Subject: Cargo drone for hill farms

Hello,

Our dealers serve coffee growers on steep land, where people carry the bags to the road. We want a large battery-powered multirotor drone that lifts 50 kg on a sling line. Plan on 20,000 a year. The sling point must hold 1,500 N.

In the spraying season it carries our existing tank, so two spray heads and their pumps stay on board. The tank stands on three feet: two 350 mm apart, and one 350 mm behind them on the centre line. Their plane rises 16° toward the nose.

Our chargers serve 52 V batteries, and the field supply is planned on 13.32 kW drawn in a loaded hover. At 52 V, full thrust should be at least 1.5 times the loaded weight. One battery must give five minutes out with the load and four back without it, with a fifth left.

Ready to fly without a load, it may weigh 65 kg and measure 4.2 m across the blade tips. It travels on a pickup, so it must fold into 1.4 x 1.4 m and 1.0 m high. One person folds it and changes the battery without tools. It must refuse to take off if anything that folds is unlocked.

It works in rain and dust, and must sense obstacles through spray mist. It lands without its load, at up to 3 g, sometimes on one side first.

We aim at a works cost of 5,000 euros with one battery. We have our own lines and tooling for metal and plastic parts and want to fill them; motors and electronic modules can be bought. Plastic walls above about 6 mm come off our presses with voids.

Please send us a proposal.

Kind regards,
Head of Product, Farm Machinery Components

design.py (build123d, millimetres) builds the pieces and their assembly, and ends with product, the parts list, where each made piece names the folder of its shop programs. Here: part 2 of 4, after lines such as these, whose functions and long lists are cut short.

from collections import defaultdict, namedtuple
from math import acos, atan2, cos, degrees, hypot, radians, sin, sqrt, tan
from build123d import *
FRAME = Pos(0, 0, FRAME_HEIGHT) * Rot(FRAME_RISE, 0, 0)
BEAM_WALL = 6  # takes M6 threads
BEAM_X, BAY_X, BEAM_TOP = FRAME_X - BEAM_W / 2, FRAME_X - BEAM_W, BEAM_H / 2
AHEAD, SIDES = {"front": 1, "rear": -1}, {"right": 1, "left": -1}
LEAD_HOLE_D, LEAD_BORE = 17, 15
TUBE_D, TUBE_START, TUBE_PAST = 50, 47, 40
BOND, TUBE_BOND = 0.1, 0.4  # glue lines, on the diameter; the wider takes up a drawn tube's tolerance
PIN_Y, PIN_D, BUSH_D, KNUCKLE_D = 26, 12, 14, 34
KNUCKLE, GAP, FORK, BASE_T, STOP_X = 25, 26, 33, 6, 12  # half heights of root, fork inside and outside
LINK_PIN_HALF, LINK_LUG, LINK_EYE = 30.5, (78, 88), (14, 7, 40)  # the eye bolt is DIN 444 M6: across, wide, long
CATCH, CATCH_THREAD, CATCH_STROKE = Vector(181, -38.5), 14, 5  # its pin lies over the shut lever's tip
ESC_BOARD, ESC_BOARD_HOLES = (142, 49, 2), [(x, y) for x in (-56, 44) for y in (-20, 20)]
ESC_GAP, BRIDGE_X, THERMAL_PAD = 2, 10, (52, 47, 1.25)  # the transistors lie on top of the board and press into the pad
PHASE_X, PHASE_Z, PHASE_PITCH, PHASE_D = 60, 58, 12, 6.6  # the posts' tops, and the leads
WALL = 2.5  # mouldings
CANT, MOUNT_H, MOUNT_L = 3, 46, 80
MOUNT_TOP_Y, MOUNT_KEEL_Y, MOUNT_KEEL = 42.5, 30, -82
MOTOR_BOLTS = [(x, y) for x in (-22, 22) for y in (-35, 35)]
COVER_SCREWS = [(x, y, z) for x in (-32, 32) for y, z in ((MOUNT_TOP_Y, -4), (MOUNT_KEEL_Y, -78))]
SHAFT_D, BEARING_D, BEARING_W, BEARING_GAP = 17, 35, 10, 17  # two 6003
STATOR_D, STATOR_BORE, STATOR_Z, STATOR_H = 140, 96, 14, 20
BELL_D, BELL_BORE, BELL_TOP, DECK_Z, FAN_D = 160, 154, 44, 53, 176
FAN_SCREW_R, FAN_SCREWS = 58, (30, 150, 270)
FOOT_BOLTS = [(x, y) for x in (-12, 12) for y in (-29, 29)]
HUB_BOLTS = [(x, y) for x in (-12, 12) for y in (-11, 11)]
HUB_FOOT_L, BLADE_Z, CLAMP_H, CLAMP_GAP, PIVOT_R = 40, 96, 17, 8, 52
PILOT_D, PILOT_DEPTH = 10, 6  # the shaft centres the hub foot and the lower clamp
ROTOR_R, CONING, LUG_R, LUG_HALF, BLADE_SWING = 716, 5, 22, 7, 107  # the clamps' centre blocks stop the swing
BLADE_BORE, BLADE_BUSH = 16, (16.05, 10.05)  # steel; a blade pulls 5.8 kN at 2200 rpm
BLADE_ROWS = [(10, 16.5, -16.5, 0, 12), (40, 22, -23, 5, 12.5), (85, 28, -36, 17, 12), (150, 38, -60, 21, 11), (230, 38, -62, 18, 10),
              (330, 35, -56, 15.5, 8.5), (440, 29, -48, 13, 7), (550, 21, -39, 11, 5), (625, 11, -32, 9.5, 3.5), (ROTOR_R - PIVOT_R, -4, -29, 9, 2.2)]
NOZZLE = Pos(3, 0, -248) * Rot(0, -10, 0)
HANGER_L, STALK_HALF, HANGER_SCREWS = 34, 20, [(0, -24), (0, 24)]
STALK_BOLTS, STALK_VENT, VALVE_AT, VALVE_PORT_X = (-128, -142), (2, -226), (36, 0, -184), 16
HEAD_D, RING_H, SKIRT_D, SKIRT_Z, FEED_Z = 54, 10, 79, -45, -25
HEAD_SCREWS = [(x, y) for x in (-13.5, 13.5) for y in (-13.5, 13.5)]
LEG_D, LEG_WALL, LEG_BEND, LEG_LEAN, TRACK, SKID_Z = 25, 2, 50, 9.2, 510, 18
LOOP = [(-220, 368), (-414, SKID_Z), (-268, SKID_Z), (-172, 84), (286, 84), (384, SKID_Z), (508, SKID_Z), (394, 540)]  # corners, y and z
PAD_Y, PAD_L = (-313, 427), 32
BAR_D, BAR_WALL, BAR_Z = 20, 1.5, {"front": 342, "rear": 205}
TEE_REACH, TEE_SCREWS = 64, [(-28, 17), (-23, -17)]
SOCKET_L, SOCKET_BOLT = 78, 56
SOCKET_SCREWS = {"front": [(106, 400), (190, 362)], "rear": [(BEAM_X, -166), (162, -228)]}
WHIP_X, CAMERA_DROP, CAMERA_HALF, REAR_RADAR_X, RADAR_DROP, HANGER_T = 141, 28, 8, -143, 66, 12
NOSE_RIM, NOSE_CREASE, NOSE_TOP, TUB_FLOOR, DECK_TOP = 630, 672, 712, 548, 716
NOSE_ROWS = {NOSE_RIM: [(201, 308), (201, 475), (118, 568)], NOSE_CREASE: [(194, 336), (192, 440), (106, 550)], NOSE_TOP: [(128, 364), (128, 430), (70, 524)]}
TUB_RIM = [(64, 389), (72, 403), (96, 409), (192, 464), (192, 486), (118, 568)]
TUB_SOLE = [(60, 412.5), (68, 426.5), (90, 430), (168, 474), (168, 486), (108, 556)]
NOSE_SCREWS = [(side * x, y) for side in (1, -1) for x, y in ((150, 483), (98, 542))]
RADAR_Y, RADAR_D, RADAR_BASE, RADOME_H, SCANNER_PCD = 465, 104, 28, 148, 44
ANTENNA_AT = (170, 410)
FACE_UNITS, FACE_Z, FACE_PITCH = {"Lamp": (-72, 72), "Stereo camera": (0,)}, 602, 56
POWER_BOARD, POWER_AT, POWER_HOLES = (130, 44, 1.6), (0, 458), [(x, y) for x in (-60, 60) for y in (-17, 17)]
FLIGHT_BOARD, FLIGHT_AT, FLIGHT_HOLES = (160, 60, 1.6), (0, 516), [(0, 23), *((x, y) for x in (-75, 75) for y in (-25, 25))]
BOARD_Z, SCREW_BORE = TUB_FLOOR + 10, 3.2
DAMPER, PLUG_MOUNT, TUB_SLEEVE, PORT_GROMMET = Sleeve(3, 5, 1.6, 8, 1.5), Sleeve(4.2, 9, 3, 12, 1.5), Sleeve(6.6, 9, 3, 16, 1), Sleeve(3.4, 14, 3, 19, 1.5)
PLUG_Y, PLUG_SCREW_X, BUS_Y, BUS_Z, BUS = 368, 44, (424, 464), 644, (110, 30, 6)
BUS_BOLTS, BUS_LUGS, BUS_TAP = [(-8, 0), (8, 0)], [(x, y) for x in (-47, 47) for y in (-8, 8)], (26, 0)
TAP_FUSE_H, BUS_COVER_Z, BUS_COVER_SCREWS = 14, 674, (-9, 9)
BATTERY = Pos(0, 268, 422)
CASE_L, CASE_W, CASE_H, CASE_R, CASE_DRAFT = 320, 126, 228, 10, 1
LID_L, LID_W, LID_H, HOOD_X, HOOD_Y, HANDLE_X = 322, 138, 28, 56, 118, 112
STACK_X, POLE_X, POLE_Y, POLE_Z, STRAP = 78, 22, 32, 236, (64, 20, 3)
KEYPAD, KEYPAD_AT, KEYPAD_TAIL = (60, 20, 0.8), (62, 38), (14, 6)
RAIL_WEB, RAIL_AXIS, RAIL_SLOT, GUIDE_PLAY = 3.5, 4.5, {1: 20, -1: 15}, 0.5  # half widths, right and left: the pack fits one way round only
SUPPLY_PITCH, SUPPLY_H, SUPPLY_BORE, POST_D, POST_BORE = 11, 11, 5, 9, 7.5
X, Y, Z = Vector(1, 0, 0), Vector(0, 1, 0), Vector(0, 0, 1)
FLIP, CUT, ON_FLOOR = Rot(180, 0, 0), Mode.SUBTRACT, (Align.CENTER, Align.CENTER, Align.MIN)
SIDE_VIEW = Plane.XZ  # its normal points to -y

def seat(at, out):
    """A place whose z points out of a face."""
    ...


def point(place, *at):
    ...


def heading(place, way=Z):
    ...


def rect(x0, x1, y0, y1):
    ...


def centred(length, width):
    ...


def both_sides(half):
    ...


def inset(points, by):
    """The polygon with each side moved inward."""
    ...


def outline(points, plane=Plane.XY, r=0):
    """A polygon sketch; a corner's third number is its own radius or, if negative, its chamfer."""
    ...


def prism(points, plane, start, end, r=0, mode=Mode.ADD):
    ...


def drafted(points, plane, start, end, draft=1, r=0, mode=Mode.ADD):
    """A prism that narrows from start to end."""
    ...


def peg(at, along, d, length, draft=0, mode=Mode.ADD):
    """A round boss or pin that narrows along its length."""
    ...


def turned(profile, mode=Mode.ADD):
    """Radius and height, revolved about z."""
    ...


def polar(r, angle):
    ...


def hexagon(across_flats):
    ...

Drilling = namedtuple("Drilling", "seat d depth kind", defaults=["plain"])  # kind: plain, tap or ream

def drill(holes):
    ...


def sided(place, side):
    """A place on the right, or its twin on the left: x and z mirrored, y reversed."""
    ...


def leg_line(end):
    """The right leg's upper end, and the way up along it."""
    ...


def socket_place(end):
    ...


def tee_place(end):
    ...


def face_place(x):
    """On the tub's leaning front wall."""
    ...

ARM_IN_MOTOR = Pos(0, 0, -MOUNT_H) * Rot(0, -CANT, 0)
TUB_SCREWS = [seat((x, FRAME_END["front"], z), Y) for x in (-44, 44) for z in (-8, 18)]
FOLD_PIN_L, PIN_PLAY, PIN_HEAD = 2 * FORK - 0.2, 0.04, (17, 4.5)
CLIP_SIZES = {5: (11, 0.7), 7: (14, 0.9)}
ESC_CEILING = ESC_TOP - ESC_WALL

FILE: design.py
def make_board(size, holes, bores=()):
    with BuildPart() as board:
        prism(centred(*size[:2]), Plane.XY, 0, size[2])
        for x, y, d in [*((*at, SCREW_BORE) for at in holes), *bores]:
            peg((x, y), Z, d, size[2], mode=CUT)
    return board.part


# ---------------------------------------------------------------- motor mount
MOUNT_PROFILE = both_sides([(MOUNT_TOP_Y, 0), (MOUNT_TOP_Y, -8), (21, -8), (19, -10), (19, -22), (26, -31), (MOUNT_KEEL_Y, -40), (MOUNT_KEEL_Y, -52), (26, -61), (19, -70), (19, -72), (21, -74),
                            (MOUNT_KEEL_Y, -74), (MOUNT_KEEL_Y, MOUNT_KEEL)])
MOUNT_VOID, MOUNT_CORE_D = rect(-14, 14, -15, -6), 44
MOUNT_HOLES = [*(Drilling(Pos(x, y, 0), 6.6, 9) for x, y in MOTOR_BOLTS), Drilling(Pos(), 25, 7),
               *(Drilling(seat((x, way * y, z), Y * way), 3, 7, "tap") for way in (1, -1) for x, y, z in COVER_SCREWS),
               *(Drilling(seat((x, y, MOUNT_KEEL), -Z), 4, 9.5, "tap") for x, y in HANGER_SCREWS),
               Drilling(seat((0, MOUNT_KEEL_Y, -MOUNT_H), Y), 6, 62, "ream")]


def make_motor_mount():
    with BuildPart() as mount:
        prism(MOUNT_PROFILE, Plane.YZ, -MOUNT_L / 2, MOUNT_L / 2)
        prism(MOUNT_VOID, Plane.YZ, -MOUNT_L / 2, MOUNT_L / 2, mode=CUT)
        peg(point(ARM_IN_MOTOR, -60, 0, 0), heading(ARM_IN_MOTOR, X), TUBE_D + TUBE_BOND, 120, mode=CUT)
        drill(MOUNT_HOLES)
    return mount.part


COVER_BODY = [(-47, 8, 0), (46, 8, 0), (46, -86, 0), (-47, -86, 4)]
COVER_NOSE = [(30, -13, 0), (50, -13, 3), (82, -24, 4), (82, -68, 4), (70, -86, 3), (30, -86, 0)]
HOSE_PORT_X = 57


def cover_openings():
    """For the motor, the tube, the hose and the nozzle's hanger."""
    with BuildPart() as openings:
        prism([(0, -0.1), (50, -0.6), (50, 20), (0, 20)], Plane.YZ, -60, 60)
        peg(point(ARM_IN_MOTOR, -48.5, 0, 0), heading(ARM_IN_MOTOR, X), TUBE_D + 1, 10)
        peg((HOSE_PORT_X, 0, -86.2), Z, 24, 4)
        prism([(-22, 0), (22, 0), (21, MOUNT_KEEL_Y), (-21, MOUNT_KEEL_Y)], Plane.XY, -86.2, MOUNT_KEEL)
    return openings.solids()


def make_mount_cover(side):
    def body(wall):
        top, keel = MOUNT_TOP_Y + WALL - wall, MOUNT_KEEL_Y + WALL - wall
        with BuildPart() as shape:
            drafted(inset(COVER_BODY, wall), SIDE_VIEW, 0, -50, 1)
            prism([(0, 10), (top, 10), (top, -15), (keel + 3, -34), (keel, -72), (keel, -90), (0, -90)], Plane.YZ, -60, 60, mode=Mode.INTERSECT)
            drafted(inset(COVER_NOSE, wall), SIDE_VIEW, 0, wall - 27, 1)
        return shape.part

    outer, room, skin = body(0), body(WALL), body(0.8)
    with BuildPart() as grooves:
        for x in (-18, 0, 18):
            drafted(rect(x - 3, x + 3, -66, -20), SIDE_VIEW, -50, -30, 2, 1.5)
        for x in (-32, 32):
            peg((x, 50, -MOUNT_H), -Y, 8, 20, 2)
        add(skin, mode=CUT)
    with BuildPart() as cover:
        add(outer)
        add([room, grooves.part], mode=CUT)
        add(cover_openings(), mode=CUT)
        for x, y, z in COVER_SCREWS:
            peg((x, y - 1, z), Y, 3.4, 5, mode=CUT)
        if side < 0:
            mirror(about=Plane.XZ, mode=Mode.REPLACE)
    return cover.part


# ---------------------------------------------------------------- motor and rotor
STACK_H = 2 * BEARING_W + BEARING_GAP
BASE_HOLES = [Drilling(seat((x, y, 0), -Z), 6, 14, "tap") for x, y in MOTOR_BOLTS]
STOCK = 0.5  # on faces that are machined
BEARING_SEAT = BEARING_D - 0.015  # M7


def make_motor_base(machined=True):
    r, bore = STATOR_BORE / 2 - BOND / 2, BEARING_SEAT / 2
    with BuildPart() as base:
        turned([(bore - STOCK, 0), (70, 0), (69.8, 4), (r + 3.5, 4, -1), (r + 3, STATOR_Z), (r + 1, STATOR_Z), (r + STOCK, 34), (r - 2.5, 34), (r - 3.5, 4, -1),
                (22, 4, -1), (20.8, 40), (15.2, 40), (15.4, STACK_H), (bore - STOCK - 1, STACK_H)])
        with Locations(*MOTOR_BOLTS):
            peg((0, 0, 4), Z, 13, 7, 4)
            peg((0, 0, 0), Z, 4.6, 9, 3, CUT)
        with PolarLocations(0, 4):
            drafted(rect(20, r - 2, -2, 2), Plane.XY, 4, 24, 2)
        with PolarLocations(60, 6, 30):
            peg((0, 0, 4), -Z, 12, 4, 5, CUT)  # drains
        drafted(rect(-80, -55, -14.5, 14.5), Plane.XY, 0, 5, -5, 2, CUT)
        if machined:
            turned([(0, 0), (bore + 0.5, 0), (bore, 0.5), (bore, STACK_H), (0, STACK_H)], CUT)
            turned([(r, STATOR_Z), (r + 5, STATOR_Z), (r + 5, 34), (r - 0.5, 34), (r, 33.5)], CUT)
            drill(BASE_HOLES)
    return base.part


BELL_HOLES = [Drilling(Pos(x, y, DECK_Z), 5, 13, "tap") for x, y in FOOT_BOLTS] + [Drilling(Pos(*polar(FAN_SCREW_R, a), BELL_TOP), 3, 5.5, "tap") for a in FAN_SCREWS]
BELL_RIM, MAGNET_H = 12, 24


def make_motor_bell(machined=True):
    r, bore = BELL_D / 2, BELL_BORE / 2
    with BuildPart() as bell:
        turned([(7.4, STACK_H), (11, STACK_H), (11.3, 41), (14, 41), (14.5, 49, -1), (36, 49, -1), (37, 40), (bore - 1.3, 40, -1), (bore - 0.4, BELL_RIM), (r, BELL_RIM),
                (r - 0.6, BELL_TOP, -1.2), (40.5, BELL_TOP, -0.6), (40, DECK_Z + STOCK, -1), (8, DECK_Z + STOCK)])
        with Locations(*FOOT_BOLTS):
            peg((0, 0, 49), -Z, 12, 6.5, 4)
            peg((0, 0, DECK_Z + STOCK), -Z, 3.9, 8, 3, CUT)
        with PolarLocations(FAN_SCREW_R, 6):
            peg((0, 0, BELL_TOP), -Z, 26, 4, 5, CUT)  # cooling air
        if machined:
            turned([(0, STACK_H), (SHAFT_D / 2, STACK_H), (SHAFT_D / 2, DECK_Z), (41, DECK_Z), (41, DECK_Z + 1), (0, DECK_Z + 1)], CUT)
            turned([(70, BELL_RIM), (bore + 0.5, BELL_RIM), (bore, BELL_RIM + 0.5), (bore, BELL_RIM + MAGNET_H), (70, BELL_RIM + MAGNET_H)], CUT)
            drill(BELL_HOLES)
    return bell.part


SHAFT_END, SHAFT_PRESS, SHAFT_HEAD = 0.3, 0.05, (21, DECK_Z + 3)
PILOT_R, PILOT_TOP = (PILOT_D - 0.02) / 2, BLADE_Z - CLAMP_H + 4
SHAFT_PROFILE = [(0, SHAFT_END), (SHAFT_D / 2 - 0.5, SHAFT_END), (SHAFT_D / 2, SHAFT_END + 0.5), (SHAFT_D / 2, STACK_H), ((SHAFT_D + SHAFT_PRESS) / 2, STACK_H),
                 ((SHAFT_D + SHAFT_PRESS) / 2, DECK_Z), (SHAFT_HEAD[0] / 2, DECK_Z), (SHAFT_HEAD[0] / 2, SHAFT_HEAD[1]), (PILOT_R, SHAFT_HEAD[1]), (PILOT_R, PILOT_TOP, -0.5), (0, PILOT_TOP)]
SHAFT_HOLES = [Drilling(seat((0, 0, SHAFT_END), -Z), 8, 18, "tap")]


def make_motor_shaft():
    with BuildPart() as shaft:
        turned(SHAFT_PROFILE)
        drill(SHAFT_HOLES)
    return shaft.part


SPACERS = {"Inner spacer": (22, 17.2), "Outer spacer": (34.8, 31)}
FAN_TOP = DECK_Z - 0.5


def make_fan_cover():
    r, under = FAN_D / 2, FAN_TOP - WALL
    with BuildPart() as cover:
        turned([(41, under), (r - 12, under), (r, under - 2), (r, FAN_TOP - 2), (r - 12, FAN_TOP), (41, FAN_TOP)])
        with PolarLocations(0, 18):
            drafted(rect(66, r - 5, -0.9, 0.9), Plane.XY, under + 0.5, BELL_TOP + 0.5, 1)
        with Locations(*(polar(FAN_SCREW_R, a) for a in FAN_SCREWS)):
            peg((0, 0, under), -Z, 10.5, under - BELL_TOP, 1)
            peg((0, 0, FAN_TOP), -Z, 6.8, FAN_TOP - BELL_TOP - WALL, 1, CUT)
            peg((0, 0, BELL_TOP), Z, 3.4, 3, mode=CUT)
    return cover.part


HUB_FOOT_H = BLADE_Z - CLAMP_H - DECK_Z
HUB_FOOT_PROFILE = both_sides([(6, 8), (11, 4), (11, 0), (37, 0), (37, 5), (36, 6), (21, 6), (18, 9), (18, HUB_FOOT_H)])
HUB_FOOT_HOLES = [Drilling(Pos(x, y, 6), 5.5, 7) for x, y in FOOT_BOLTS] + [Drilling(Pos(x, y, HUB_FOOT_H), 6, 13, "tap") for x, y in HUB_BOLTS]
HUB_FOOT_HOLES += [Drilling(Pos(0, 0, HUB_FOOT_H), PILOT_D, HUB_FOOT_H - 4, "ream")]


def make_hub_foot():
    with BuildPart() as foot:
        prism(HUB_FOOT_PROFILE, Plane.YZ, -HUB_FOOT_L / 2, HUB_FOOT_L / 2)
        drill(HUB_FOOT_HOLES)
    return foot.part


CLAMP_HOLES = [*(Drilling(Pos(x, 0, CLAMP_H), 10, 12, "ream") for x in (-PIVOT_R, PIVOT_R)), *(Drilling(Pos(x, y, CLAMP_H), 6.6, CLAMP_H + 1) for x, y in HUB_BOLTS),
               Drilling(Pos(0, 0, CLAMP_H), PILOT_D, PILOT_DEPTH, "ream"), Drilling(Pos(0, 0, CLAMP_H), 4, CLAMP_H + 2, "tap")]
CLAMP_PARTING, CLAMP_BLOCK, JAW_X = CLAMP_H - 5, (54, 38), 28


def make_blade_clamp(machined=True):
    """Two alike meet at their centre blocks; z from the blades' plane."""
    plan = both_sides([(24, -21, 20), (PIVOT_R + 17, -15, 14), (PIVOT_R + 17, 15, 14), (24, 21, 20)])
    with BuildPart() as clamp:
        drafted(plan, Plane.XY, CLAMP_PARTING, CLAMP_H, 5)
        fillet(clamp.edges().group_by(Axis.Z)[-1], 2)
        drafted(plan, Plane.XY, CLAMP_PARTING, CLAMP_GAP - 1, 5)
        drafted(centred(*CLAMP_BLOCK), Plane.XY, CLAMP_GAP - 1, 0 if machined else -1, 5, 5)
        if machined:
            for way in (1, -1):
                prism(rect(way * JAW_X, way * 80, -30, 30), Plane.XY, 0, CLAMP_GAP, mode=CUT)
            drill(CLAMP_HOLES)
    return clamp.part


CAP_TOP, CAP_BULGE, CAP_DOOR = CLAMP_H + 9, 26.2, both_sides([(21.8, -CLAMP_H), (21.3, CLAMP_H + 0.3)])


def make_hub_cap():
    with BuildPart() as bulge:
        prism(both_sides([(10, -CLAMP_H), (9.4, CLAMP_H + 1, 9)]), SIDE_VIEW, -30, 30)
        drafted(centred(48, 2 * CAP_BULGE), Plane.XY, -CLAMP_H, CAP_TOP, 1, mode=Mode.INTERSECT)
    with BuildPart() as room:
        drafted(centred(44, 46), Plane.XY, -CLAMP_H, CAP_TOP - 2.5, 1, 6)
        fillet(room.edges().group_by(Axis.Z)[-1], 4.5)
    with BuildPart() as cap:
        drafted(centred(48, 50), Plane.XY, -CLAMP_H, CAP_TOP, 1, 8)
        fillet(cap.edges().group_by(Axis.Z)[-1], 7)
        add(bulge.part)
        add(room.part, mode=CUT)
        prism(CAP_DOOR, Plane.YZ, -30, 30, mode=CUT)
        peg((0, 0, CAP_TOP - 2), -Z, 14, 7, 1)
        peg((0, 0, CAP_TOP - 2.5), -Z, PILOT_D, 7, -1, CUT)
        peg((0, 0, CLAMP_H), Z, 4.4, 10, mode=CUT)
    return cap.part


BOLT_SHOULDER, BOLT_THREAD, BOLT_RUN_OUT = 2 * CLAMP_H - 0.5, 14, 1.5


def make_blade_bolt():
    r, end = 5 - PIN_PLAY / 2, -BOLT_SHOULDER - BOLT_THREAD
    with BuildPart() as bolt:
        turned([(0, 0), (r, 0), (r, -BOLT_SHOULDER), (4, -BOLT_SHOULDER), (4, end), (0, end)])
        prism(hexagon(PIN_HEAD[0]), Plane.XY, 0, PIN_HEAD[1])
    return bolt.part


BLADE_LAND, HEEL_FLAT = 1, 0.6  # blunt edges, where the mould parts, and a flat for its gate
SPAR_SHARE, SPAR_END = 0.28, 500  # of the blade's thickness, and how far out it runs
SPAR_INSET, SPAR_TAIL = 3.5, 0.62  # from the leading edge, to this share of the chord
SPAR_LUG_R, SPAR_LUG_HALF, SPAR_BOSS = LUG_R - SPAR_INSET, 2.4, 23
SPAR_PIP_D, SPAR_PIPS = 4, [(3, 2), (3, 4), (5, 3), (6, 3)]  # row, and point of its camber line
BLADE_HOLES = [Drilling(Pos(0, 0, LUG_HALF), BLADE_BORE, 2 * LUG_HALF + 6, "ream")]


def blade_line(row, hand, face, spar=False):
    """Points from the leading to the trailing edge of the blade or its spar; face 1 is the back, -1 the underside, 0 the camber line."""
    x, lead, trail, angle, thick = row
    first, last = (SPAR_INSET / (lead - trail), SPAR_TAIL) if spar else (0, 1)
    rise, points = max(x - BLADE_ROWS[1][0], 0) * tan(radians(CONING)), []
    for v in (0, 0.06, 0.18, 0.35, 0.55, 0.78, 1):
        u = first + (last - first) * v
        fullness = 3.5 * sqrt(v) * (1 - v) ** 2  # thickest at a fifth of the chord: with its mass forward it flutters only above 2600 rpm
        y, camber = lead + (trail - lead) * u, 0.16 * (lead - trail) * u * (1 - u) * min(angle / 7, 1)
        half = (BLADE_LAND + (thick - BLADE_LAND) * fullness * (SPAR_SHARE if spar else 1)) / 2
        points.append(Vector(x, hand * y, rise + camber + face * half + y * tan(radians(angle))))
    return points


def blade_section(row, hand, spar=False):
    back, under = blade_line(row, hand, 1, spar), blade_line(row, hand, -1, spar)
    curves = [Edge.make_spline(line, parameters=list(range(len(line)))) for line in (back, under[::-1])]
    return Face(Wire([curves[0], Edge.make_line(back[-1], under[-1]), curves[1], Edge.make_line(under[0], back[0])]))


def blade_lug(r, half):
    """Round, with a flat at the heel for the gate."""
    heel = HEEL_FLAT - r
    turned([(0, -half), (r - 0.2, -half), (r, -1.5), (r, 1.5), (r - 0.2, half), (0, half)])
    prism([(-30, -8), (heel + 0.1, -8), (heel, 0), (heel + 0.1, 8), (-30, 8)], SIDE_VIEW, -10, 10, mode=CUT)


def blade_form(hand):
    """The outside of the whole blade; hand 1 turns anticlockwise, seen from above."""
    with BuildPart(mode=Mode.PRIVATE) as form:
        loft([blade_section(row, hand) for row in BLADE_ROWS])
        blade_lug(LUG_R, LUG_HALF)
    return form.part


def spar_form(hand):
    """Its boss and pips run out beyond the blade."""
    with BuildPart(mode=Mode.PRIVATE) as form:
        loft([blade_section(row, hand, spar=True) for row in BLADE_ROWS])
        split(bisect_by=Plane.YZ.offset(SPAR_END), keep=Keep.BOTTOM)
        blade_lug(SPAR_LUG_R, SPAR_LUG_HALF)
        for way in (Z, -Z):
            peg((0, 0, 0), way, SPAR_BOSS, LUG_HALF + 1, 1)
            for row, point in SPAR_PIPS:
                peg(blade_line(BLADE_ROWS[row], hand, 0, spar=True)[point], way, SPAR_PIP_D, LUG_HALF, 4)
    return form.part


def make_blade_spar(hand, bored=True):
    """The first shot, with the eye. Its boss and pips centre it in the blade's mould."""
    with BuildPart() as spar:
        add(spar_form(hand))
        add(blade_form(hand), mode=Mode.INTERSECT)
        if bored:
            drill(BLADE_HOLES)
        else:
            peg((0, 0, -LUG_HALF), Z, BLADE_BORE - 0.4, 2 * LUG_HALF, 1, CUT)
    return spar.part


def make_blade(hand):
    """Moulded over its spar in the same nylon: solid, in three layers that each cool without a void."""
    with BuildPart() as blade:
        add(blade_form(hand))
        add(spar_form(hand), mode=CUT)
    return blade.part


# ---------------------------------------------------------------- nozzle
NECK_HALF = STALK_HALF - WALL
HANGER_PROFILE = both_sides([(29.5, MOUNT_KEEL), (29.5, MOUNT_KEEL - 5), (13, MOUNT_KEEL - 5), (13, -110), (NECK_HALF, -116), (NECK_HALF, -149)])
KNOB = seat((-HANGER_L / 2, 0, MOUNT_KEEL - 11), -X)
HANGER_VOID = both_sides([(10, MOUNT_KEEL - 17), (10, -111), (NECK_HALF - 5, -117), (NECK_HALF - 5, -146)])
HANGER_HOLES = [Drilling(Pos(x, y, MOUNT_KEEL), 4.5, 6) for x, y in HANGER_SCREWS] + [Drilling(seat((0, way * NECK_HALF, z), Y * way), 4, 7, "tap") for way in (1, -1) for z in STALK_BOLTS]
HANGER_HOLES += [Drilling(KNOB, 5, 12, "tap")]


def make_nozzle_hanger():
    with BuildPart() as hanger:
        prism(HANGER_PROFILE, Plane.YZ, -HANGER_L / 2, HANGER_L / 2)
        prism(HANGER_VOID, Plane.YZ, -HANGER_L / 2, HANGER_L / 2, mode=CUT)
        drill(HANGER_HOLES)
    return hanger.part


VALVE_SCREWS, VALVE_SOCKET = [(-8, -12), (-8, 12)], (0, 11)  # on the valve: x and z; x and y
STALK_HOLES = [Drilling(NOZZLE.inverse() * seat((x, STALK_HALF + 1, z), Y), 4.5, 2 * STALK_HALF + 2)
               for x, z in [*((0, z) for z in STALK_BOLTS), STALK_VENT, *((VALVE_AT[0] + x, VALVE_AT[2] + z) for x, z in VALVE_SCREWS)]]
STALK_HOLES += [Drilling(seat((x, y, 0), -Z), 2.3, 9) for x, y in HEAD_SCREWS] + [Drilling(seat((0, 0, 0), -Z), 12, 5)]


STALK_SIDE = [(-24, 0), (22, 0), (22.5, 24), (47, 40), (54, 76), (40, 126), (1, 134), (-2, 134)]


def stalk_channel():
    back = Plane((-21.4, 0, 0), Y, (128, 0, -21))
    section = both_sides([(9.5, 3.5), (10, 6.1), (NECK_HALF, 6.1), (NECK_HALF, 150)])  # ledges take the head's screws
    with BuildPart() as channel:
        loft([outline(section, back), outline(inset(section, -0.8), Plane.YZ.offset(62))], ruled=True)
    return channel.part


def make_nozzle_stalk(drilled=True):
    """A channel, open to the outside, that leans back from its tilted sole."""
    with BuildPart() as stalk:
        prism(STALK_SIDE, SIDE_VIEW, -30, 30)
        prism([(-26, 0.2 - STALK_HALF), (60, -STALK_HALF - 0.6), (60, STALK_HALF + 0.6), (-26, STALK_HALF - 0.2)], Plane.XY, -5, 140, mode=Mode.INTERSECT)
        fillet(stalk.faces().sort_by(Axis.X)[0].edges().sort_by(SortBy.LENGTH)[-2:], 3)
        add(stalk_channel(), mode=CUT)
        if drilled:
            drill(STALK_HOLES)
    return stalk.part


def make_nozzle_ring():
    with BuildPart() as ring:
        peg((0, 0, -RING_H), Z, HEAD_D + 1, RING_H, 1)
        peg((0, 0, -RING_H), Z, HEAD_D - 4, RING_H - 2, 1, CUT)
        peg((0, 0, -RING_H), Z, 12, RING_H, mode=CUT)
        for x, y in HEAD_SCREWS:
            peg((x, y, -2), -Z, 7, RING_H - 2, 1)
            peg((x, y, 0), -Z, 3.2, RING_H, -1, CUT)
    return ring.part


HOUSING_HOLES = [Drilling(seat((HEAD_D / 2 + 1, 0, FEED_Z), X), 8, 5)]


def make_nozzle_housing():
    r, skirt, deck = HEAD_D / 2, SKIRT_D / 2, -RING_H - WALL
    with BuildPart() as housing:
        turned([(5, -RING_H), (r, -RING_H), (r + 0.4, -34, 2), (skirt - 3.5, -37, 3), (skirt, SKIRT_Z), (skirt - WALL, SKIRT_Z), (skirt - 5.3, -39.2), (r - 2.1, -36, -1.2), (r - WALL, deck), (5, deck)])
        for x, y in [*HEAD_SCREWS, (0, -9.5), (0, 9.5)]:
            peg((x, y, deck), Z, 3.3, WALL, mode=CUT)
        drill(HOUSING_HOLES)
    return housing.part


DISC_Z, DISC_D, DISC_STUD_Z, DISC_STUD_L = -48.5, 82, -54.5, 6  # its vanes and rim lie below and beyond the skirt


def make_spray_disc():
    with BuildPart() as disc:
        turned([(0, 5), (4.5, 5), (4.7, 0), (DISC_D / 2, 0), (DISC_D / 2, -2), (15.2, -2), (15, -12), (13, -12), (12.8, -2), (4.7, -2), (4.5, -7), (0, -7)])
        with PolarLocations(0, 18):
            prism(rect(14, DISC_D / 2 - 1, -0.6, 0.6), Plane.XY, 0, 2)
        turned(rect(0, 2.07, -7, 5), CUT)
        prism(rect(1.65, 2.5, -2, 2), Plane.XY, -7, 5)  # for the shaft's flat
    return disc.part


# ---------------------------------------------------------------- landing gear
def loop_flat():
    """The loop's corners in its own plane."""
    return [(y, (z - SKID_Z) / cos(radians(LEG_LEAN))) for y, z in LOOP]


def loop_place(side):
    return Plane((side * TRACK / 2, 0, SKID_Z), Y, (cos(radians(LEG_LEAN)), 0, side * sin(radians(LEG_LEAN)))).location


def leg_bolt(end):
    """Through socket and leg, clear of the socket's gusset."""
    square = heading(loop_place(1))
    return seat(point(socket_place(end), 0, 0, -SOCKET_BOLT), square if end == "rear" else leg_line(end)[1].cross(square))


LOOP_HOLES = [Drilling(loop_place(1).inverse() * leg_bolt(end) * Pos(0, 0, LEG_D / 2), 5.5, LEG_D + 1) for end in AHEAD]


def make_landing_loop():
    with BuildPart() as loop:
        with BuildLine() as path:
            FilletPolyline(*loop_flat(), radius=LEG_BEND)
        first, second = (Vector(p) for p in loop_flat()[:2])
        with BuildSketch(Plane(first, z_dir=second - first)):
            Circle(LEG_D / 2)
            Circle(LEG_D / 2 - LEG_WALL, mode=CUT)
        sweep(path=path.wire())
        drill(LOOP_HOLES)
    return loop.part


SOCKET_D, SOCKET_FLANGE, SOCKET_BORE, SOCKET_LEAD_IN = 33, 5, LEG_D + 0.3, 0.6


def socket_holes(end, side):
    home = sided(socket_place(end), side).inverse()
    holes = [Drilling(home * FRAME * Pos(side * x, y, -BEAM_TOP), 6.6, SOCKET_FLANGE + 1) for x, y in SOCKET_SCREWS[end]]
    return holes + [Drilling(home * sided(leg_bolt(end), side) * Pos(0, 0, SOCKET_D / 2 + 1), 5.5, SOCKET_D + 2), Drilling(Pos(0, 0, 60), 12, 61 - socket_floor(end))]


def socket_floor(end):
    return -(socket_place(end).position - leg_line(end)[0]).length


def socket_relief(side):
    """Room for the rear hinge bracket, which hangs a little under the frame's corner."""
    corner = [(201.4, -190), (230, -190), (230, -275), (160, -275), (160, -242.4), (201.4, -242.4)]
    with BuildPart() as relief:
        drafted([(side * x, y) for x, y in corner], Plane(sided(socket_place("rear"), side).inverse() * FRAME), -BEAM_TOP - 17, 1 - BEAM_TOP, -2)
    return relief.part


def make_leg_socket(end, side, drilled=True):
    """z runs up the leg, from the frame's underside."""
    home = sided(socket_place(end), side).inverse()
    under = Plane(home * FRAME * Pos(0, 0, -BEAM_TOP))
    plan = {"front": [(96, 381), (170, 381), (180, 352), (201.5, 352), (201.5, 414.5), (96, 414.5)],
            "rear": [(153, -241), (201, -241), (201, -154), (175, -154), (175, -206), (153, -214)]}[end]
    flange = [tuple(under.from_local_coords((side * x, y, -2)))[:2] for x, y in plan]
    far = under.from_local_coords((side * SOCKET_SCREWS[end][0][0], SOCKET_SCREWS[end][0][1], 0))
    toward, reach = Plane(Rot(0, 0, degrees(atan2(far.Y, far.X)))), hypot(far.X, far.Y)
    with BuildPart() as socket:
        drafted(flange, Plane.XY, 60, -40, 0.5, 4)
        split(bisect_by=under.offset(-SOCKET_FLANGE))
        peg((0, 0, -SOCKET_L), Z, SOCKET_D - 0.8, SOCKET_L + 30, -1)
        loft([outline(rect(10, 15, -1.6, 1.6), toward.offset(8 - SOCKET_L)), outline(rect(10, reach - 9, -2.4, 2.4), toward.offset(far.Z))], ruled=True)
        split(bisect_by=under, keep=Keep.BOTTOM)
        if end == "rear":
            add(socket_relief(side), mode=CUT)
        peg((0, 0, socket_floor(end)), -Z, LEG_D - 1.5, SOCKET_L, -0.7, CUT)
        peg((0, 0, socket_floor(end) + 4), Z, LEG_D + 1, 60, -1, CUT)
        if drilled:
            peg((0, 0, socket_floor(end)), -Z, SOCKET_BORE, SOCKET_L, mode=CUT)
            peg((0, 0, -SOCKET_L), Z, SOCKET_BORE + 2 * SOCKET_LEAD_IN, 2, 45, CUT)
            drill(socket_holes(end, side))
    return socket.part


def bar_half(end):
    return round(tee_place(end).position.X - LEG_D / 2 - 3)


def make_crossbar(end):
    with BuildPart() as bar:
        revolve(outline(rect(-bar_half(end), bar_half(end), BAR_D / 2 - BAR_WALL, BAR_D / 2)), Axis.X)
    return bar.part


SLIT, TEE_BOSS, PILOT_BOSS = 0.3, 7, 12  # half the gap that a clamp's screws draw on; boss heights


def make_tee_half(end, cap):
    """The cap has the clearance holes, the saddle the screws' pilots."""
    leg = heading(tee_place(end).inverse(), leg_line(end)[1])
    along = Plane((0, 0, 0), leg, Z)
    with BuildPart() as arm:
        peg((0, 0, 0), -X, BAR_D + 6, 70)
        drafted(rect(-TEE_REACH, 10, -30, 30), Plane.XY, SLIT, 20, 1, mode=Mode.INTERSECT)
    with BuildPart() as tee:
        peg(leg * -40, leg, LEG_D + 6, 80)
        drafted(centred(68, 60), along, SLIT, 20, 1, mode=Mode.INTERSECT)
        add(arm.part)
        prism([(-16, 33), (-50, 11), (-50, -11), (-7, -35)], Plane.XY, SLIT, 3)
        for x, y in TEE_SCREWS:
            peg((x, y, SLIT), Z, 9 if cap else 8, (TEE_BOSS if cap else PILOT_BOSS) - SLIT, 1)
            peg((x, y, 0), Z, 3.8 if cap else 2.9, PILOT_BOSS, 0.6, CUT)
        peg(leg * -50, leg, LEG_D, 100, mode=CUT)
        peg((0, 0, 0), -X, BAR_D, 80, mode=CUT)
        if not cap:
            mirror(about=Plane.XY, mode=Mode.REPLACE)
    return tee.part


PAD_SCREW, PAD_EAR = (8, 21), 4.5


def make_foot_pad():
    """One half; y is up."""
    with BuildPart() as pad:
        prism([(-SKID_Z, 0), (0.2 - SKID_Z, 16, 13.5), (15.7, 16, 15), (16, 0)], Plane.YZ, -PAD_L, PAD_L)
        prism(rect(-PAD_L, PAD_L, 12, 30), Plane.XY, 0, PAD_EAR)
        drafted(rect(-PAD_L / 2, PAD_L / 2, -30, 26), Plane.XY, SLIT, 20, 1, 4, Mode.INTERSECT)
        peg((-PAD_SCREW[0], PAD_SCREW[1], PAD_EAR), Z, 7.6, PILOT_BOSS - PAD_EAR, 1)
        peg((-PAD_L, 0, 0), X, LEG_D, 2 * PAD_L, mode=CUT)
        for way, d in ((1, 3.8), (-1, 2.9)):
            peg((way * PAD_SCREW[0], PAD_SCREW[1], 0), Z, d, PILOT_BOSS, 0.6, CUT)
    return pad.part


COLLAR_EAR, COLLAR_SCREW = 5, 17


def collar_holes(drop, z=0):
    return [Drilling(seat((COLLAR_EAR, drop + COLLAR_SCREW, z + HANGER_T / 2), X), 4.5, 2 * COLLAR_EAR + 1), Drilling(Pos(0, drop, z + HANGER_T), BAR_D, HANGER_T + 1, "ream")]


def collar(drop, start, end):
    """A slit ring with two ears, for a crossbar."""
    way = Z if end > start else -Z
    peg((0, drop, start), way, BAR_D + 7, HANGER_T, 1)
    drafted(rect(-COLLAR_EAR, COLLAR_EAR, drop, drop + COLLAR_SCREW + 6), Plane.XY, start, end, 0.5, 1)
    peg((0, drop, start), way, BAR_D - 0.8, HANGER_T, -0.7, CUT)
    drafted(rect(-0.8, 0.8, drop, drop + 30), Plane.XY, start, end, -0.5, mode=CUT)


def make_hanger(drop, drilled=True):
    with BuildPart() as hanger:
        strap = [(-10, -10, 8), (10, -10, 8), (7, drop - 8, 0), (-7, drop - 8, 0)]
        drafted(strap, Plane.XY, 0, 8, 1)
        drafted([(-7, -7, 5), (7, -7, 5), (4.5, drop - 15, 2), (-4.5, drop - 15, 2)], Plane.XY, 8, 3.5, 1, mode=CUT)
        collar(drop, 0, HANGER_T)
        peg((0, 0, 0), Z, 4.5, 4, mode=CUT)
        if drilled:
            drill(collar_holes(drop))
    return hanger.part


# ---------------------------------------------------------------- radars
SCANNER_SCREWS = [polar(SCANNER_PCD / 2, a) for a in (90, 210, 330)]


def make_radar_base(hung, drilled=True):
    """The rear one carries its own collar for the crossbar."""
    r = RADAR_D / 2
    with BuildPart() as base:
        foot = r - (12 if hung else 1)
        turned([(7, 0), (foot, 0, 3), (r, RADAR_BASE - 4), (r + 0.1, RADAR_BASE), (r - WALL - BOND / 2, RADAR_BASE), (r - WALL - 0.1, RADAR_BASE + 3), (r - 4.2, RADAR_BASE + 3),
                (r - 4.4, RADAR_BASE - 4), (foot - 3, 3, -0.6), (7, 3)])
        for at in SCANNER_SCREWS:
            peg(at, Z, 4.5, 3, mode=CUT)
        if hung:
            collar(RADAR_DROP, RADAR_BASE, RADAR_BASE - HANGER_T)
            drafted([(-16, r - 5), (16, r - 5), (9, RADAR_DROP - 9), (0, RADAR_DROP - 11), (-9, RADAR_DROP - 9)], Plane.XY, RADAR_BASE, RADAR_BASE - 4.5, 1)
            if drilled:
                drill(collar_holes(RADAR_DROP, RADAR_BASE - HANGER_T))
    return base.part

def make_radome():
    r, top = RADAR_D / 2, RADAR_D / 2 - 2.6
    with BuildPart() as dome:
        turned([(r, 0), (top, RADOME_H, 5), (1.7, RADOME_H), (1.7, RADOME_H - 10), (0, RADOME_H - 10), (0, RADOME_H - 12), (3.8, RADOME_H - 12), (4, RADOME_H - WALL),
                (top - WALL, RADOME_H - WALL, 2.5), (r - WALL, 0)])
    return dome.part


# ---------------------------------------------------------------- nose
SEAM, SEAM_TAPE = 1, 1.5  # the gap between shell and tub, and the foam tape in it
SKIRT = [(290, 599), (386, NOSE_RIM + SEAM), (700, NOSE_RIM + SEAM)]  # the shell's lower edge follows the side beams; y and z
BATTERY_BAY = both_sides([(170, 280), (170, 343), (72, 343), (62, 391)])
BUS_DOOR = both_sides([(21, 600), (20, 646)])


def nose_body(wall=0):
    rows = [(590, inset(both_sides(NOSE_ROWS[NOSE_RIM]), wall - 0.8)), (NOSE_RIM, inset(both_sides(NOSE_ROWS[NOSE_RIM]), wall)),
            (NOSE_CREASE - wall / 2, inset(both_sides(NOSE_ROWS[NOSE_CREASE]), wall)), (NOSE_TOP - wall, inset(both_sides(NOSE_ROWS[NOSE_TOP]), wall / 3))]
    with BuildPart() as body:
        loft([outline(points, Plane.XY.offset(z), 10 - wall) for z, points in rows], ruled=True)
        peg((0, RADAR_Y, DECK_TOP - wall), -Z, RADAR_D + 8 - 2 * wall, 30, -12)
        for side in (1, -1):
            peg((side * ANTENNA_AT[0], ANTENNA_AT[1], DECK_TOP - wall), -Z, 42 - 2 * wall, 60, -2)
        drafted(inset(BATTERY_BAY, -wall), Plane.XY, 585, 725, -1, 5, CUT)
        loft([outline(inset(rect(-76, 76, 300, 394), -wall), Plane.XY.offset(684 - wall), 5), outline(inset(rect(-104, 104, 300, 408), -wall), Plane.XY.offset(720 - wall), 5)], ruled=True, mode=CUT)
    return body.part


def make_nose_shell():
    outer, room = nose_body(), nose_body(WALL)
    with BuildPart() as bosses:
        with Locations(*NOSE_SCREWS):
            peg((0, 0, NOSE_RIM), Z, 12, 80, -1)
        add(outer, mode=Mode.INTERSECT)
    with BuildPart() as shell:
        add(outer)
        add(room, mode=CUT)
        prism([*SKIRT, (700, 500), (290, 500)], Plane.YZ, -250, 250, mode=CUT)
        prism(BUS_DOOR, SIDE_VIEW, -380, -400, mode=CUT)
        add(bosses.part)
        with Locations(*NOSE_SCREWS):
            peg((0, 0, NOSE_RIM + WALL), Z, 8, 80, -1, CUT)
            peg((0, 0, NOSE_RIM), Z, 4.4, WALL, mode=CUT)
        for x, y, d in [(0, RADAR_Y, 14), *((x, RADAR_Y + y, 4.5) for x, y in SCANNER_SCREWS), *((side * ANTENNA_AT[0], ANTENNA_AT[1], 10.5) for side in (1, -1))]:
            peg((x, y, DECK_TOP), -Z, d, WALL, mode=CUT)
    return shell.part


TUB_HOLES = [Drilling(FRAME * screw * FLIP * Pos(0, 0, 0.5), TUB_SLEEVE.body + BOND, 5) for screw in TUB_SCREWS]
FACE_SCREW_X = [x + way * FACE_PITCH / 2 for xs in FACE_UNITS.values() for x in xs for way in (1, -1)]
TUB_HOLES += [Drilling(face_place(x), 12, 4) for xs in FACE_UNITS.values() for x in xs] + [Drilling(face_place(x), 2.3, 10) for x in FACE_SCREW_X]
TUB_WALL, TUB_PORT, TIE_POST = 3, (122, 486), (108, 453, 579)
BOARD_BOSSES = [(at[0] + x, at[1] + y, BOARD_Z - sunk) for at, holes, sunk in ((POWER_AT, POWER_HOLES, 0), (FLIGHT_AT, FLIGHT_HOLES, DAMPER.thick)) for x, y in holes]
SHELF_RIBS, WALL_RIBS, TUB_DRAINS = (-52, -35, -12, 12, 35, 52), (-55, -18, 18, 55), [(-80, 440), (80, 440)]


def tub_body(wall=0):
    floor = wall / (NOSE_RIM - TUB_FLOOR)
    sole = [(a + (c - a) * floor, b + (d - b) * floor) for (a, b), (c, d) in zip(TUB_SOLE, TUB_RIM)]
    with BuildPart() as body:
        loft([outline(inset(both_sides(half), wall), Plane.XY.offset(z), 4) for half, z in ((sole, TUB_FLOOR + wall), (TUB_RIM, NOSE_RIM))], ruled=True)
    return body.part


def post_place(side):
    return sided(Pos(TIE_POST) * Rot(0, 0, -6), side)


def tub_notch(side):
    """The way in for a front arm's cables."""
    with BuildPart() as notch:
        drafted([(side * x, y) for x, y in ((110, 402), (180, 442), (166, 464), (96, 436))], Plane.XY, NOSE_RIM, 572, 3)
    return notch.part


def make_nose_tub(drilled=True):
    outer, room = tub_body(), tub_body(TUB_WALL)
    with BuildPart() as ribs:  # take the screws of lamps and camera
        for x in FACE_SCREW_X:
            drafted(rect(x - 3.3, x + 3.3, TUB_SOLE[-1][1] - 0.5, 580), Plane.XY, TUB_FLOOR, FACE_Z + 6, 0.6)
        add(tub_body(1), mode=Mode.INTERSECT)
    with BuildPart() as props:  # stand on the crossbeam, which so takes the push of the battery
        for x in SHELF_RIBS:
            drafted(rect(x - 1.2, x + 1.2, PLUG_Y - 12, 396), Plane.XY, NOSE_RIM - 1, 610, 0.6)
        split(bisect_by=Plane(FRAME * Pos(0, 0, BEAM_TOP)))
        add(room, mode=CUT)
    with BuildPart() as gussets:  # tie the screwed wall to the floor
        for x in WALL_RIBS:
            loft([outline(rect(x - half, x + half, 385, y), Plane.XY.offset(z)) for half, y, z in ((1.5, 433, TUB_FLOOR), (0.7, 401, NOSE_RIM - 8))])
        add(tub_body(1), mode=Mode.INTERSECT)
    with BuildPart() as tub:
        add(outer)
        add(room, mode=CUT)
        add(ribs.part)
        prism(rect(-54, 54, PLUG_Y - 14, 391), Plane.XY, NOSE_RIM - 3, NOSE_RIM, 1)  # shelf for the battery plug
        add([props.part, gussets.part])
        for side in (1, -1):
            add(tub_notch(side), mode=CUT)
            post = post_place(side).position
            peg(post, -Z, 26, post.Z - TUB_FLOOR - 1, -1)
            peg(post - Z * WALL, -Z, 21, post.Z - TUB_FLOOR, -1, CUT)
            peg((side * PLUG_SCREW_X, PLUG_Y, NOSE_RIM), -Z, PLUG_MOUNT.body, 3, mode=CUT)
        with Locations(*NOSE_SCREWS):
            peg((0, 0, NOSE_RIM), -Z, 16, NOSE_RIM - TUB_FLOOR - 1, -1)
            peg((0, 0, NOSE_RIM - 3), -Z, 11.5, NOSE_RIM - TUB_FLOOR, -1, CUT)
            peg((0, 0, NOSE_RIM), -Z, 4.4, 3, mode=CUT)
        for at in BOARD_BOSSES:
            peg(at, -Z, 6, at[2] - TUB_FLOOR - 2, -1)
            peg(at, -Z, 2.3, at[2] - TUB_FLOOR - 1.5, mode=CUT)
        peg((*TUB_PORT, TUB_FLOOR), Z, PORT_GROMMET.body, TUB_WALL, mode=CUT)
        for at in TUB_DRAINS:
            peg((*at, TUB_FLOOR), Z, 3, TUB_WALL, -1, CUT)
        if drilled:
            drill(TUB_HOLES)
    return tub.part


def make_seam_tape():
    with BuildPart() as tape:
        prism(both_sides(TUB_RIM), Plane.XY, NOSE_RIM, NOSE_RIM + SEAM_TAPE, 4)
        prism(inset(both_sides(TUB_RIM), TUB_WALL), Plane.XY, NOSE_RIM, NOSE_RIM + SEAM_TAPE, 4, CUT)
        split(bisect_by=Plane((0, TUB_RIM[-2][1], 0), z_dir=Y))
    return tape.part


BUS_MIDDLE, BUS_COVER = sum(BUS_Y) / 2, (124, 78)


def make_bus_cover():
    """Roofs both bars; its wall stands between them."""
    with BuildPart() as cover:
        drafted(centred(*BUS_COVER), Plane.XY, 0, 6, 1, 6)
        drafted(inset(centred(*BUS_COVER), 2), Plane.XY, 0, 4, 1, 4, CUT)
        drafted(centred(BUS_COVER[0] - 6, 2), Plane.XY, 4, BUS_Z - BUS_COVER_Z, 0.6)
        for x in BUS_COVER_SCREWS:
            peg((x, 0, 4), -Z, 9, 4 + BUS_COVER_Z - BUS_Z, 0.6)
            peg((x, 0, 6), -Z, 5.2, 6 + BUS_COVER_Z - BUS_Z, 0.6, CUT)
    return cover.part


BUS_HOLES = [*(Drilling(Pos(*at, BUS[2]), 6.6, BUS[2] + 1) for at in BUS_BOLTS), *(Drilling(Pos(*at, BUS[2]), 5, BUS[2] + 2, "tap") for at in [*BUS_LUGS, BUS_TAP])]
STRAP_HOLES = [Drilling(Pos(x, 0, STRAP[2]), 6.6, 4) for x in (-POLE_X, POLE_X)]


def make_copper_bar(size, holes):
    with BuildPart() as bar:
        Box(*size, align=ON_FLOOR)
        drill(holes)
    return bar.part


# ---------------------------------------------------------------- battery
LID_PLAN = both_sides([(LID_L / 2, -LID_W / 2), (LID_L / 2, LID_W / 2), (HOOD_X, LID_W / 2), (HOOD_X, HOOD_Y)])
SOCKET_Y = PLUG_Y - BATTERY.position.Y
STACK_L, STACK_TOP, LID_SCREWS = 144, 211, [(0, -66), *((x, y) for x in (-95, 95) for y in (-66, 66))]
VENTS = [rect(-7, 7, 96, 168), rect(-7, 7, 20, 86)]


def battery_vent(opening):
    with BuildPart() as vent:
        drafted(opening, SIDE_VIEW, CASE_W / 2 + 1, CASE_W / 2 - 8, 3, 2)
    return vent.part


GUIDE_X, GUIDE_TIP, GUIDE_FULL, GUIDE_TOP = BAY_X - RAIL_WEB - GUIDE_PLAY, 16, 66, CASE_H - 3
SKIRT_GROOVES = [x for k in range(2, 8) for x in (-16 * k, 16 * k)]


def guide_outline(side):
    half = RAIL_SLOT[side] - GUIDE_PLAY
    return both_sides([(4.5, GUIDE_TIP), (half, GUIDE_FULL), (half, GUIDE_TOP)])


def battery_guide(side):
    """A hollow rib that runs in the rail. Its pointed nose finds the slot from 10 fore or aft and 6 aside, and passes under the rail's screws."""
    end, wall = Plane((0, 0, 0), Y * side, X * side), CASE_L / 2 - 5
    with BuildPart() as guide:
        drafted(guide_outline(side), end, wall, GUIDE_X, 1)
        drafted(inset(guide_outline(side), 2.4), end, wall, GUIDE_X, -1, mode=CUT)
        ramp = [(wall + 2, GUIDE_TIP - 1), (GUIDE_X, GUIDE_FULL), (BAY_X, GUIDE_FULL), (BAY_X, GUIDE_TIP - 1)]
        prism([(side * x, z) for x, z in ramp], SIDE_VIEW, -30, 30, mode=CUT)
    return guide.part


def make_battery_case():
    plan = centred(CASE_L, CASE_W)
    with BuildPart() as grooves:
        for x in SKIRT_GROOVES:
            prism([(x - 5.4, 0), (x + 5.4, 0), (x + 4.6, 42), (x - 4.6, 42)], SIDE_VIEW, -CASE_W, CASE_W)
        drafted(inset(plan, 0.8), Plane.XY, CASE_H, 0, CASE_DRAFT, mode=CUT)
    with BuildPart() as case:
        drafted(plan, Plane.XY, CASE_H, 0, CASE_DRAFT, CASE_R)
        add(grooves.part, mode=CUT)
        prism(LID_PLAN, Plane.XY, GUIDE_TOP, CASE_H, CASE_R)
        prism(centred(2 * BAY_X - 1, 36), Plane.XY, GUIDE_TOP, CASE_H, 2)  # lugs that rest on the rails
        add([battery_guide(side) for side in (1, -1)])
        drafted(inset(plan, WALL), Plane.XY, CASE_H, 3, CASE_DRAFT, CASE_R - WALL, CUT)
        with GridLocations(2 * STACK_X, 0, 2, 1), GridLocations(STACK_L + 2, 0, 2, 1):
            drafted(centred(1.8, 80), Plane.XY, 3, 11, 1)  # locate the stacks
        add([battery_vent(vent) for vent in VENTS], mode=CUT)
        with Locations(*LID_SCREWS):
            peg((0, 0, CASE_H), -Z, 3.2, 3, mode=CUT)
        prism(rect(-43, 43, SOCKET_Y - 10, SOCKET_Y + 10), Plane.XY, CASE_H - 3, CASE_H, 2, CUT)
        for x in (-PLUG_SCREW_X, PLUG_SCREW_X):
            peg((x, SOCKET_Y - 22, CASE_H), -Z, 4.5, 3, mode=CUT)
    return case.part


def lid_body(wall=0):
    with BuildPart() as body:
        drafted(inset(LID_PLAN, wall), Plane.XY, 0, LID_H - wall, CASE_DRAFT, CASE_R - wall)
        for x0, x1, way in ((-118, -52, -1), (-42, 42, -1), (52, 118, -1), (-118, -76, 1), (76, 118, 1)):
            drafted(inset(rect(x0, x1, way * 90, way * (LID_W / 2 - 7)), -wall), Plane.XY, 13 - wall, LID_H + 1, -8, 2, CUT)
    return body.part


def make_battery_lid():
    outer, room, post = lid_body(), lid_body(WALL), CASE_H + LID_H - WALL - STACK_TOP
    with BuildPart() as lid:
        add(outer)
        add(room, mode=CUT)
        for y in (-14, 14):
            drafted(rect(1.5 - LID_L / 2, LID_L / 2 - 1.5, y - 0.9, y + 0.9), Plane.XY, LID_H - 1, LID_H - 12, 0.6)
        with GridLocations(240, 96, 2, 2):  # posts that hold the stacks down
            peg((0, 0, STACK_TOP - CASE_H), Z, 11, post, -0.6)
            peg((0, 0, STACK_TOP - CASE_H), Z, 8.4, post, 0.6, CUT)
        for x, y in LID_SCREWS:
            drafted(rect(x - 3.3, x + 3.3, 0.95 * y, 1.02 * y), Plane.XY, 13 - WALL, 0, 1)
            peg((x, y, 0), Z, 2.5, 11, 0.6, CUT)
        for x in (-HANDLE_X, HANDLE_X):
            peg((x, 0, LID_H), -Z, 5.5, WALL, mode=CUT)
        with Locations(KEYPAD_AT):
            drafted(centred(*KEYPAD_TAIL), Plane.XY, LID_H, LID_H - WALL, -1, 2, CUT)
    return lid.part


HANDLE_HOLES = [Drilling(Pos(x, 0, 4.5), 5.5, 5.5) for x in (-HANDLE_X, HANDLE_X)]


def make_battery_handle(drilled=True):
    arch = both_sides([(46, 33, 130), (HANDLE_X - 10, 0, 12), (HANDLE_X + 10, 0), (HANDLE_X + 10, 4.5), (HANDLE_X - 9, 4.5, 8), (47.2, 37.5, 134.5)])
    with BuildPart() as handle:
        drafted(arch, SIDE_VIEW, 0, 13, 0.6)
        mirror(about=Plane.XZ)
        if drilled:
            drill(HANDLE_HOLES)
    return handle.part


def make_corner_bumper():
    """Its origin is the corner that it covers; the pack lies toward -x, -y and -z."""
    with BuildPart() as bumper:
        drafted([(-34, -34, 3), (3, -34, 1), (3, 3, CASE_R + 3), (-34, 3, 1)], Plane.XY, 3, -24, -CASE_DRAFT)
        drafted([(-60, -60), (0, -60), (0, 0, CASE_R), (-60, 0)], Plane.XY, 0, -25, -CASE_DRAFT, mode=CUT)
    return bumper.part


# ---------------------------------------------------------------- bought parts
HEADS = {"ISO4762": {3: (5.5, 3), 4: (7, 4), 5: (8.5, 5), 6: (10, 6)}, "ISO7380": {3: (5.7, 1.65), 4: (7.6, 2.2), 5: (9.5, 2.75), 6: (10.5, 3.3), 8: (14, 4.4)},
         "TAPPING": {2.9: (5.5, 2.4), 3.5: (6.6, 2.9), 4.2: (8, 3.5)}}
NUTS = {3: (5.5, 2.4, 4), 4: (7, 3.2, 5), 5: (8, 4.7, 6.2), 6: (10, 5.2, 7), 8: (13, 6.8, 9.2), 10: (16, 8.4, 11.4)}


def make_screw(standard, d, length):
    across, high = HEADS[standard][d]
    r = across / 2
    crown = [(r, high)] if standard == "ISO4762" else [(r, 0.2 * high), (0.85 * r, 0.65 * high), (0.5 * r, high)]
    tip = [(0.1 * d, -length), (d / 2, 0.8 * d - length)] if standard == "TAPPING" else [(0.4 * d, -length), (d / 2, 0.1 * d - length)]
    with BuildPart() as screw:
        turned([(0, -length), *tip, (d / 2, 0), (r, 0), *crown, (0, high)])
        prism(hexagon(0.62 * d), Plane.XY, 0.4 * high, high, mode=CUT)
    return screw.part


def make_latch_screw():
    with BuildPart() as screw:
        turned([(0, -18), (2, -18, -0.4), (2, -10), (2.5, -10), (2.5, 0), (4.5, 0), (4.5, 4), (0, 4)])
        prism(hexagon(2.5), Plane.XY, 1.6, 4, mode=CUT)
    return screw.part


def make_locknut(d, insert=True):
    flats, body, high = NUTS[d]
    with BuildPart() as nut:
        prism(hexagon(flats), Plane.XY, 0, body)
        if insert:
            peg((0, 0, body), Z, 0.94 * flats, high - body, 18)
        peg((0, 0, 0), Z, d, high, mode=CUT)
    return nut.part


def make_e_clip(groove):
    across, thick = CLIP_SIZES[groove]
    with BuildPart() as clip:
        turned(rect(groove / 2, across / 2, 0, thick))
        prism(rect(0, across, -0.42 * groove, 0.42 * groove), Plane.XY, 0, thick, mode=CUT)
    return clip.part


def make_fold_bush():
    r = (BUSH_D + 0.04) / 2
    with BuildPart() as bush:
        turned([(PIN_D / 2, -12), (r - 0.4, -12), (r, -11.4), (r, 0), (10, 0), (10, GAP - KNUCKLE - 0.05), (PIN_D / 2, GAP - KNUCKLE - 0.05)])
    return bush.part


def make_link_eye():
    across, wide, long = LINK_EYE
    with BuildPart() as eye:
        turned([(0, -long), (3, -long, -0.6), (3, 0), (0, 0)])
        peg((0, -wide / 2, 0), Y, across, wide)
        peg((0, -wide, 0), Y, 6, 2 * wide, mode=CUT)
    return eye.part


CATCH_NECK = CATCH_THREAD + 5


def make_catch_body():
    with BuildPart() as body:
        peg((0, 0, 0), Z, 8, CATCH_THREAD)
        prism(hexagon(10), Plane.XY, CATCH_THREAD, CATCH_NECK)
        peg((0, 0, 0), Z, 5.05, CATCH_NECK, mode=CUT)
    return body.part


def make_catch_pin():
    tip, top = 0.5 - CATCH_STROKE, CATCH_NECK + 14
    with BuildPart() as pin:
        turned([(0, tip), (2.5, tip, -1), (2.5, CATCH_NECK), (4.5, CATCH_NECK), (4.5, top - 7), (8, top - 4), (8, top, 2), (0, top)])
    return pin.part


def make_lead_grommet():
    r, bore = (LEAD_HOLE_D - BOND) / 2, LEAD_BORE / 2
    with BuildPart() as grommet:
        turned([(bore, -BEAM_WALL - 0.5), (r, -BEAM_WALL - 0.5), (r, 0), (r + 2, 0), (r + 2, 1.5), (bore, 1.5, -0.8)])
    return grommet.part


def make_block(length, width, height):
    with BuildPart() as block:
        Box(length, width, height, align=ON_FLOOR)
    return block.part


def make_tie_mount():
    with BuildPart() as mount:
        prism(centred(19, 19), Plane.XY, 0, 1.6, 2)
        prism(centred(9, 6), Plane.XY, 1.6, 4.6)
        prism(centred(5, 8), Plane.XY, 1.6, 3.2, mode=CUT)
    return mount.part


def make_rod(d, length):
    with BuildPart() as rod:
        Cylinder(d / 2, length, align=ON_FLOOR)
        chamfer(rod.edges().filter_by(GeomType.CIRCLE), min(0.6, length / 15))
    return rod.part


POST_H, POST_THREAD = PHASE_Z - ESC_CEILING + ESC_GAP, 9.5


def make_phase_post():
    r = (POST_BORE - BOND) / 2
    with BuildPart() as post:
        turned([(0, -4), (r, -4, -0.5), (r, 0), (POST_D / 2, 0), (POST_D / 2, POST_H, -0.4), (0, POST_H)])
        peg((0, 0, POST_H), -Z, 5, POST_THREAD, mode=CUT)
    return post.part


def make_supply_socket():
    half = SUPPLY_PITCH / 2 + 5
    with BuildPart() as socket:
        prism([(-4.8, -half, -3), (4.8, -half, -3), (4.8, half, 1), (-4.8, half, 1)], Plane.XY, 0, SUPPLY_H)
        for y in (-SUPPLY_PITCH / 2, SUPPLY_PITCH / 2):
            peg((0, y, 0), -Z, SUPPLY_BORE - BOND, ESC_BOARD[2])
            peg((0, y, SUPPLY_H), -Z, 6, SUPPLY_H - 1, mode=CUT)
    return socket.part


LEAD_BLOCK_X, LEAD_Z, LEAD_PITCH = -70, 2, 8


def make_stator():
    r, bore, top = STATOR_D / 2, STATOR_BORE / 2, STATOR_Z + STATOR_H
    with BuildPart() as stator:
        turned(rect(bore, bore + 6, STATOR_Z, top))
        with Locations((0, 0, STATOR_Z + STATOR_H / 2)):
            with PolarLocations(bore + 12, 36):
                Box(14, 8, STATOR_H + 7)  # coils
            with PolarLocations(r - 2, 36):
                Box(3.6, 10, STATOR_H)  # pole shoes
        prism(rect(LEAD_BLOCK_X, -56, -13.5, 13.5), Plane.XY, -3, 11, 2)  # its three leads are potted here
    return stator.part


def make_magnet_ring():
    r = BELL_BORE / 2 - BOND / 2
    with BuildPart() as ring:
        turned(rect(r - 3, r, BELL_RIM, BELL_RIM + MAGNET_H))
        with Locations((0, 0, STATOR_Z + STATOR_H / 2)), PolarLocations(STATOR_D / 2 + 2.5, 42):
            Box(3.6, 9, STATOR_H)
    return ring.part


def make_nozzle_motor():
    top = -RING_H - WALL
    with BuildPart() as motor:
        turned([(0, top), (14, top), (14, top - 21, 1), (3.05, top - 21), (3.05, top - 8), (0, top - 8)])
        for y in (-9.5, 9.5):
            peg((0, y, top), -Z, 3, 5, mode=CUT)
    return motor.part


def make_nozzle_shaft():
    with BuildPart() as shaft:
        turned(rect(0, 2, DISC_STUD_Z, DISC_Z + 5))
        prism(rect(1.6, 3, -2, 2), Plane.XY, DISC_STUD_Z, DISC_Z + 5, mode=CUT)
        turned(rect(0, 3, DISC_Z + 5, -RING_H - WALL - 8.1))
        peg((0, 0, DISC_STUD_Z), -Z, 3, DISC_STUD_L)
    return shaft.part


def make_valve():
    with BuildPart() as valve:
        prism(rect(-16, 8, -NECK_HALF - 0.2, NECK_HALF + 0.2), Plane.XY, -20, 20, 3)
        peg((VALVE_PORT_X, 0, -20), Z, 20, 40)
        peg((VALVE_PORT_X, 0, 20), Z, 14, 12)
        prism(rect(VALVE_PORT_X - 15, VALVE_PORT_X + 15, 25, 32), SIDE_VIEW, -1.5, 1.5, 3)  # wings of its union nut
        peg((VALVE_PORT_X, 0, -20), -Z, 8.3, 10)  # barb for a hose of 8 bore
        peg((VALVE_PORT_X, 0, 0), X, 16, 16)
        with Locations(VALVE_SOCKET):
            drafted(centred(6.2, 4.9), Plane.XY, 20, 15.4, mode=CUT)
        for x, z in VALVE_SCREWS:
            peg((x, -20, z), Y, 4, 40, mode=CUT)
    return valve.part


def make_feed_elbow():
    """From the valve's barb into the nozzle housing, in the motor's frame."""
    start, mouth, inward = Vector(VALVE_AT) + Vector(VALVE_PORT_X, 0, -20), point(NOZZLE, HEAD_D / 2 + 0.6, 0, FEED_Z), heading(NOZZLE, -X)
    knee = mouth + inward * ((start.X - mouth.X) / inward.X)
    with BuildPart() as elbow:
        with BuildLine() as path:
            FilletPolyline(start, knee, mouth, radius=16)
        with BuildSketch(Plane(start)):
            Circle(6.5)
            Circle(4, mode=CUT)
        sweep(path=path.wire())
        peg(start, -Z, 16, 8)  # crimped ferrule
        peg(start, -Z, 8, 8, mode=CUT)
        peg(mouth - inward * 2, inward, 10, 2)
        peg(mouth, inward, 8.3, 8)
        peg(mouth - inward * 2, inward, 5.5, 10, mode=CUT)
    return elbow.part
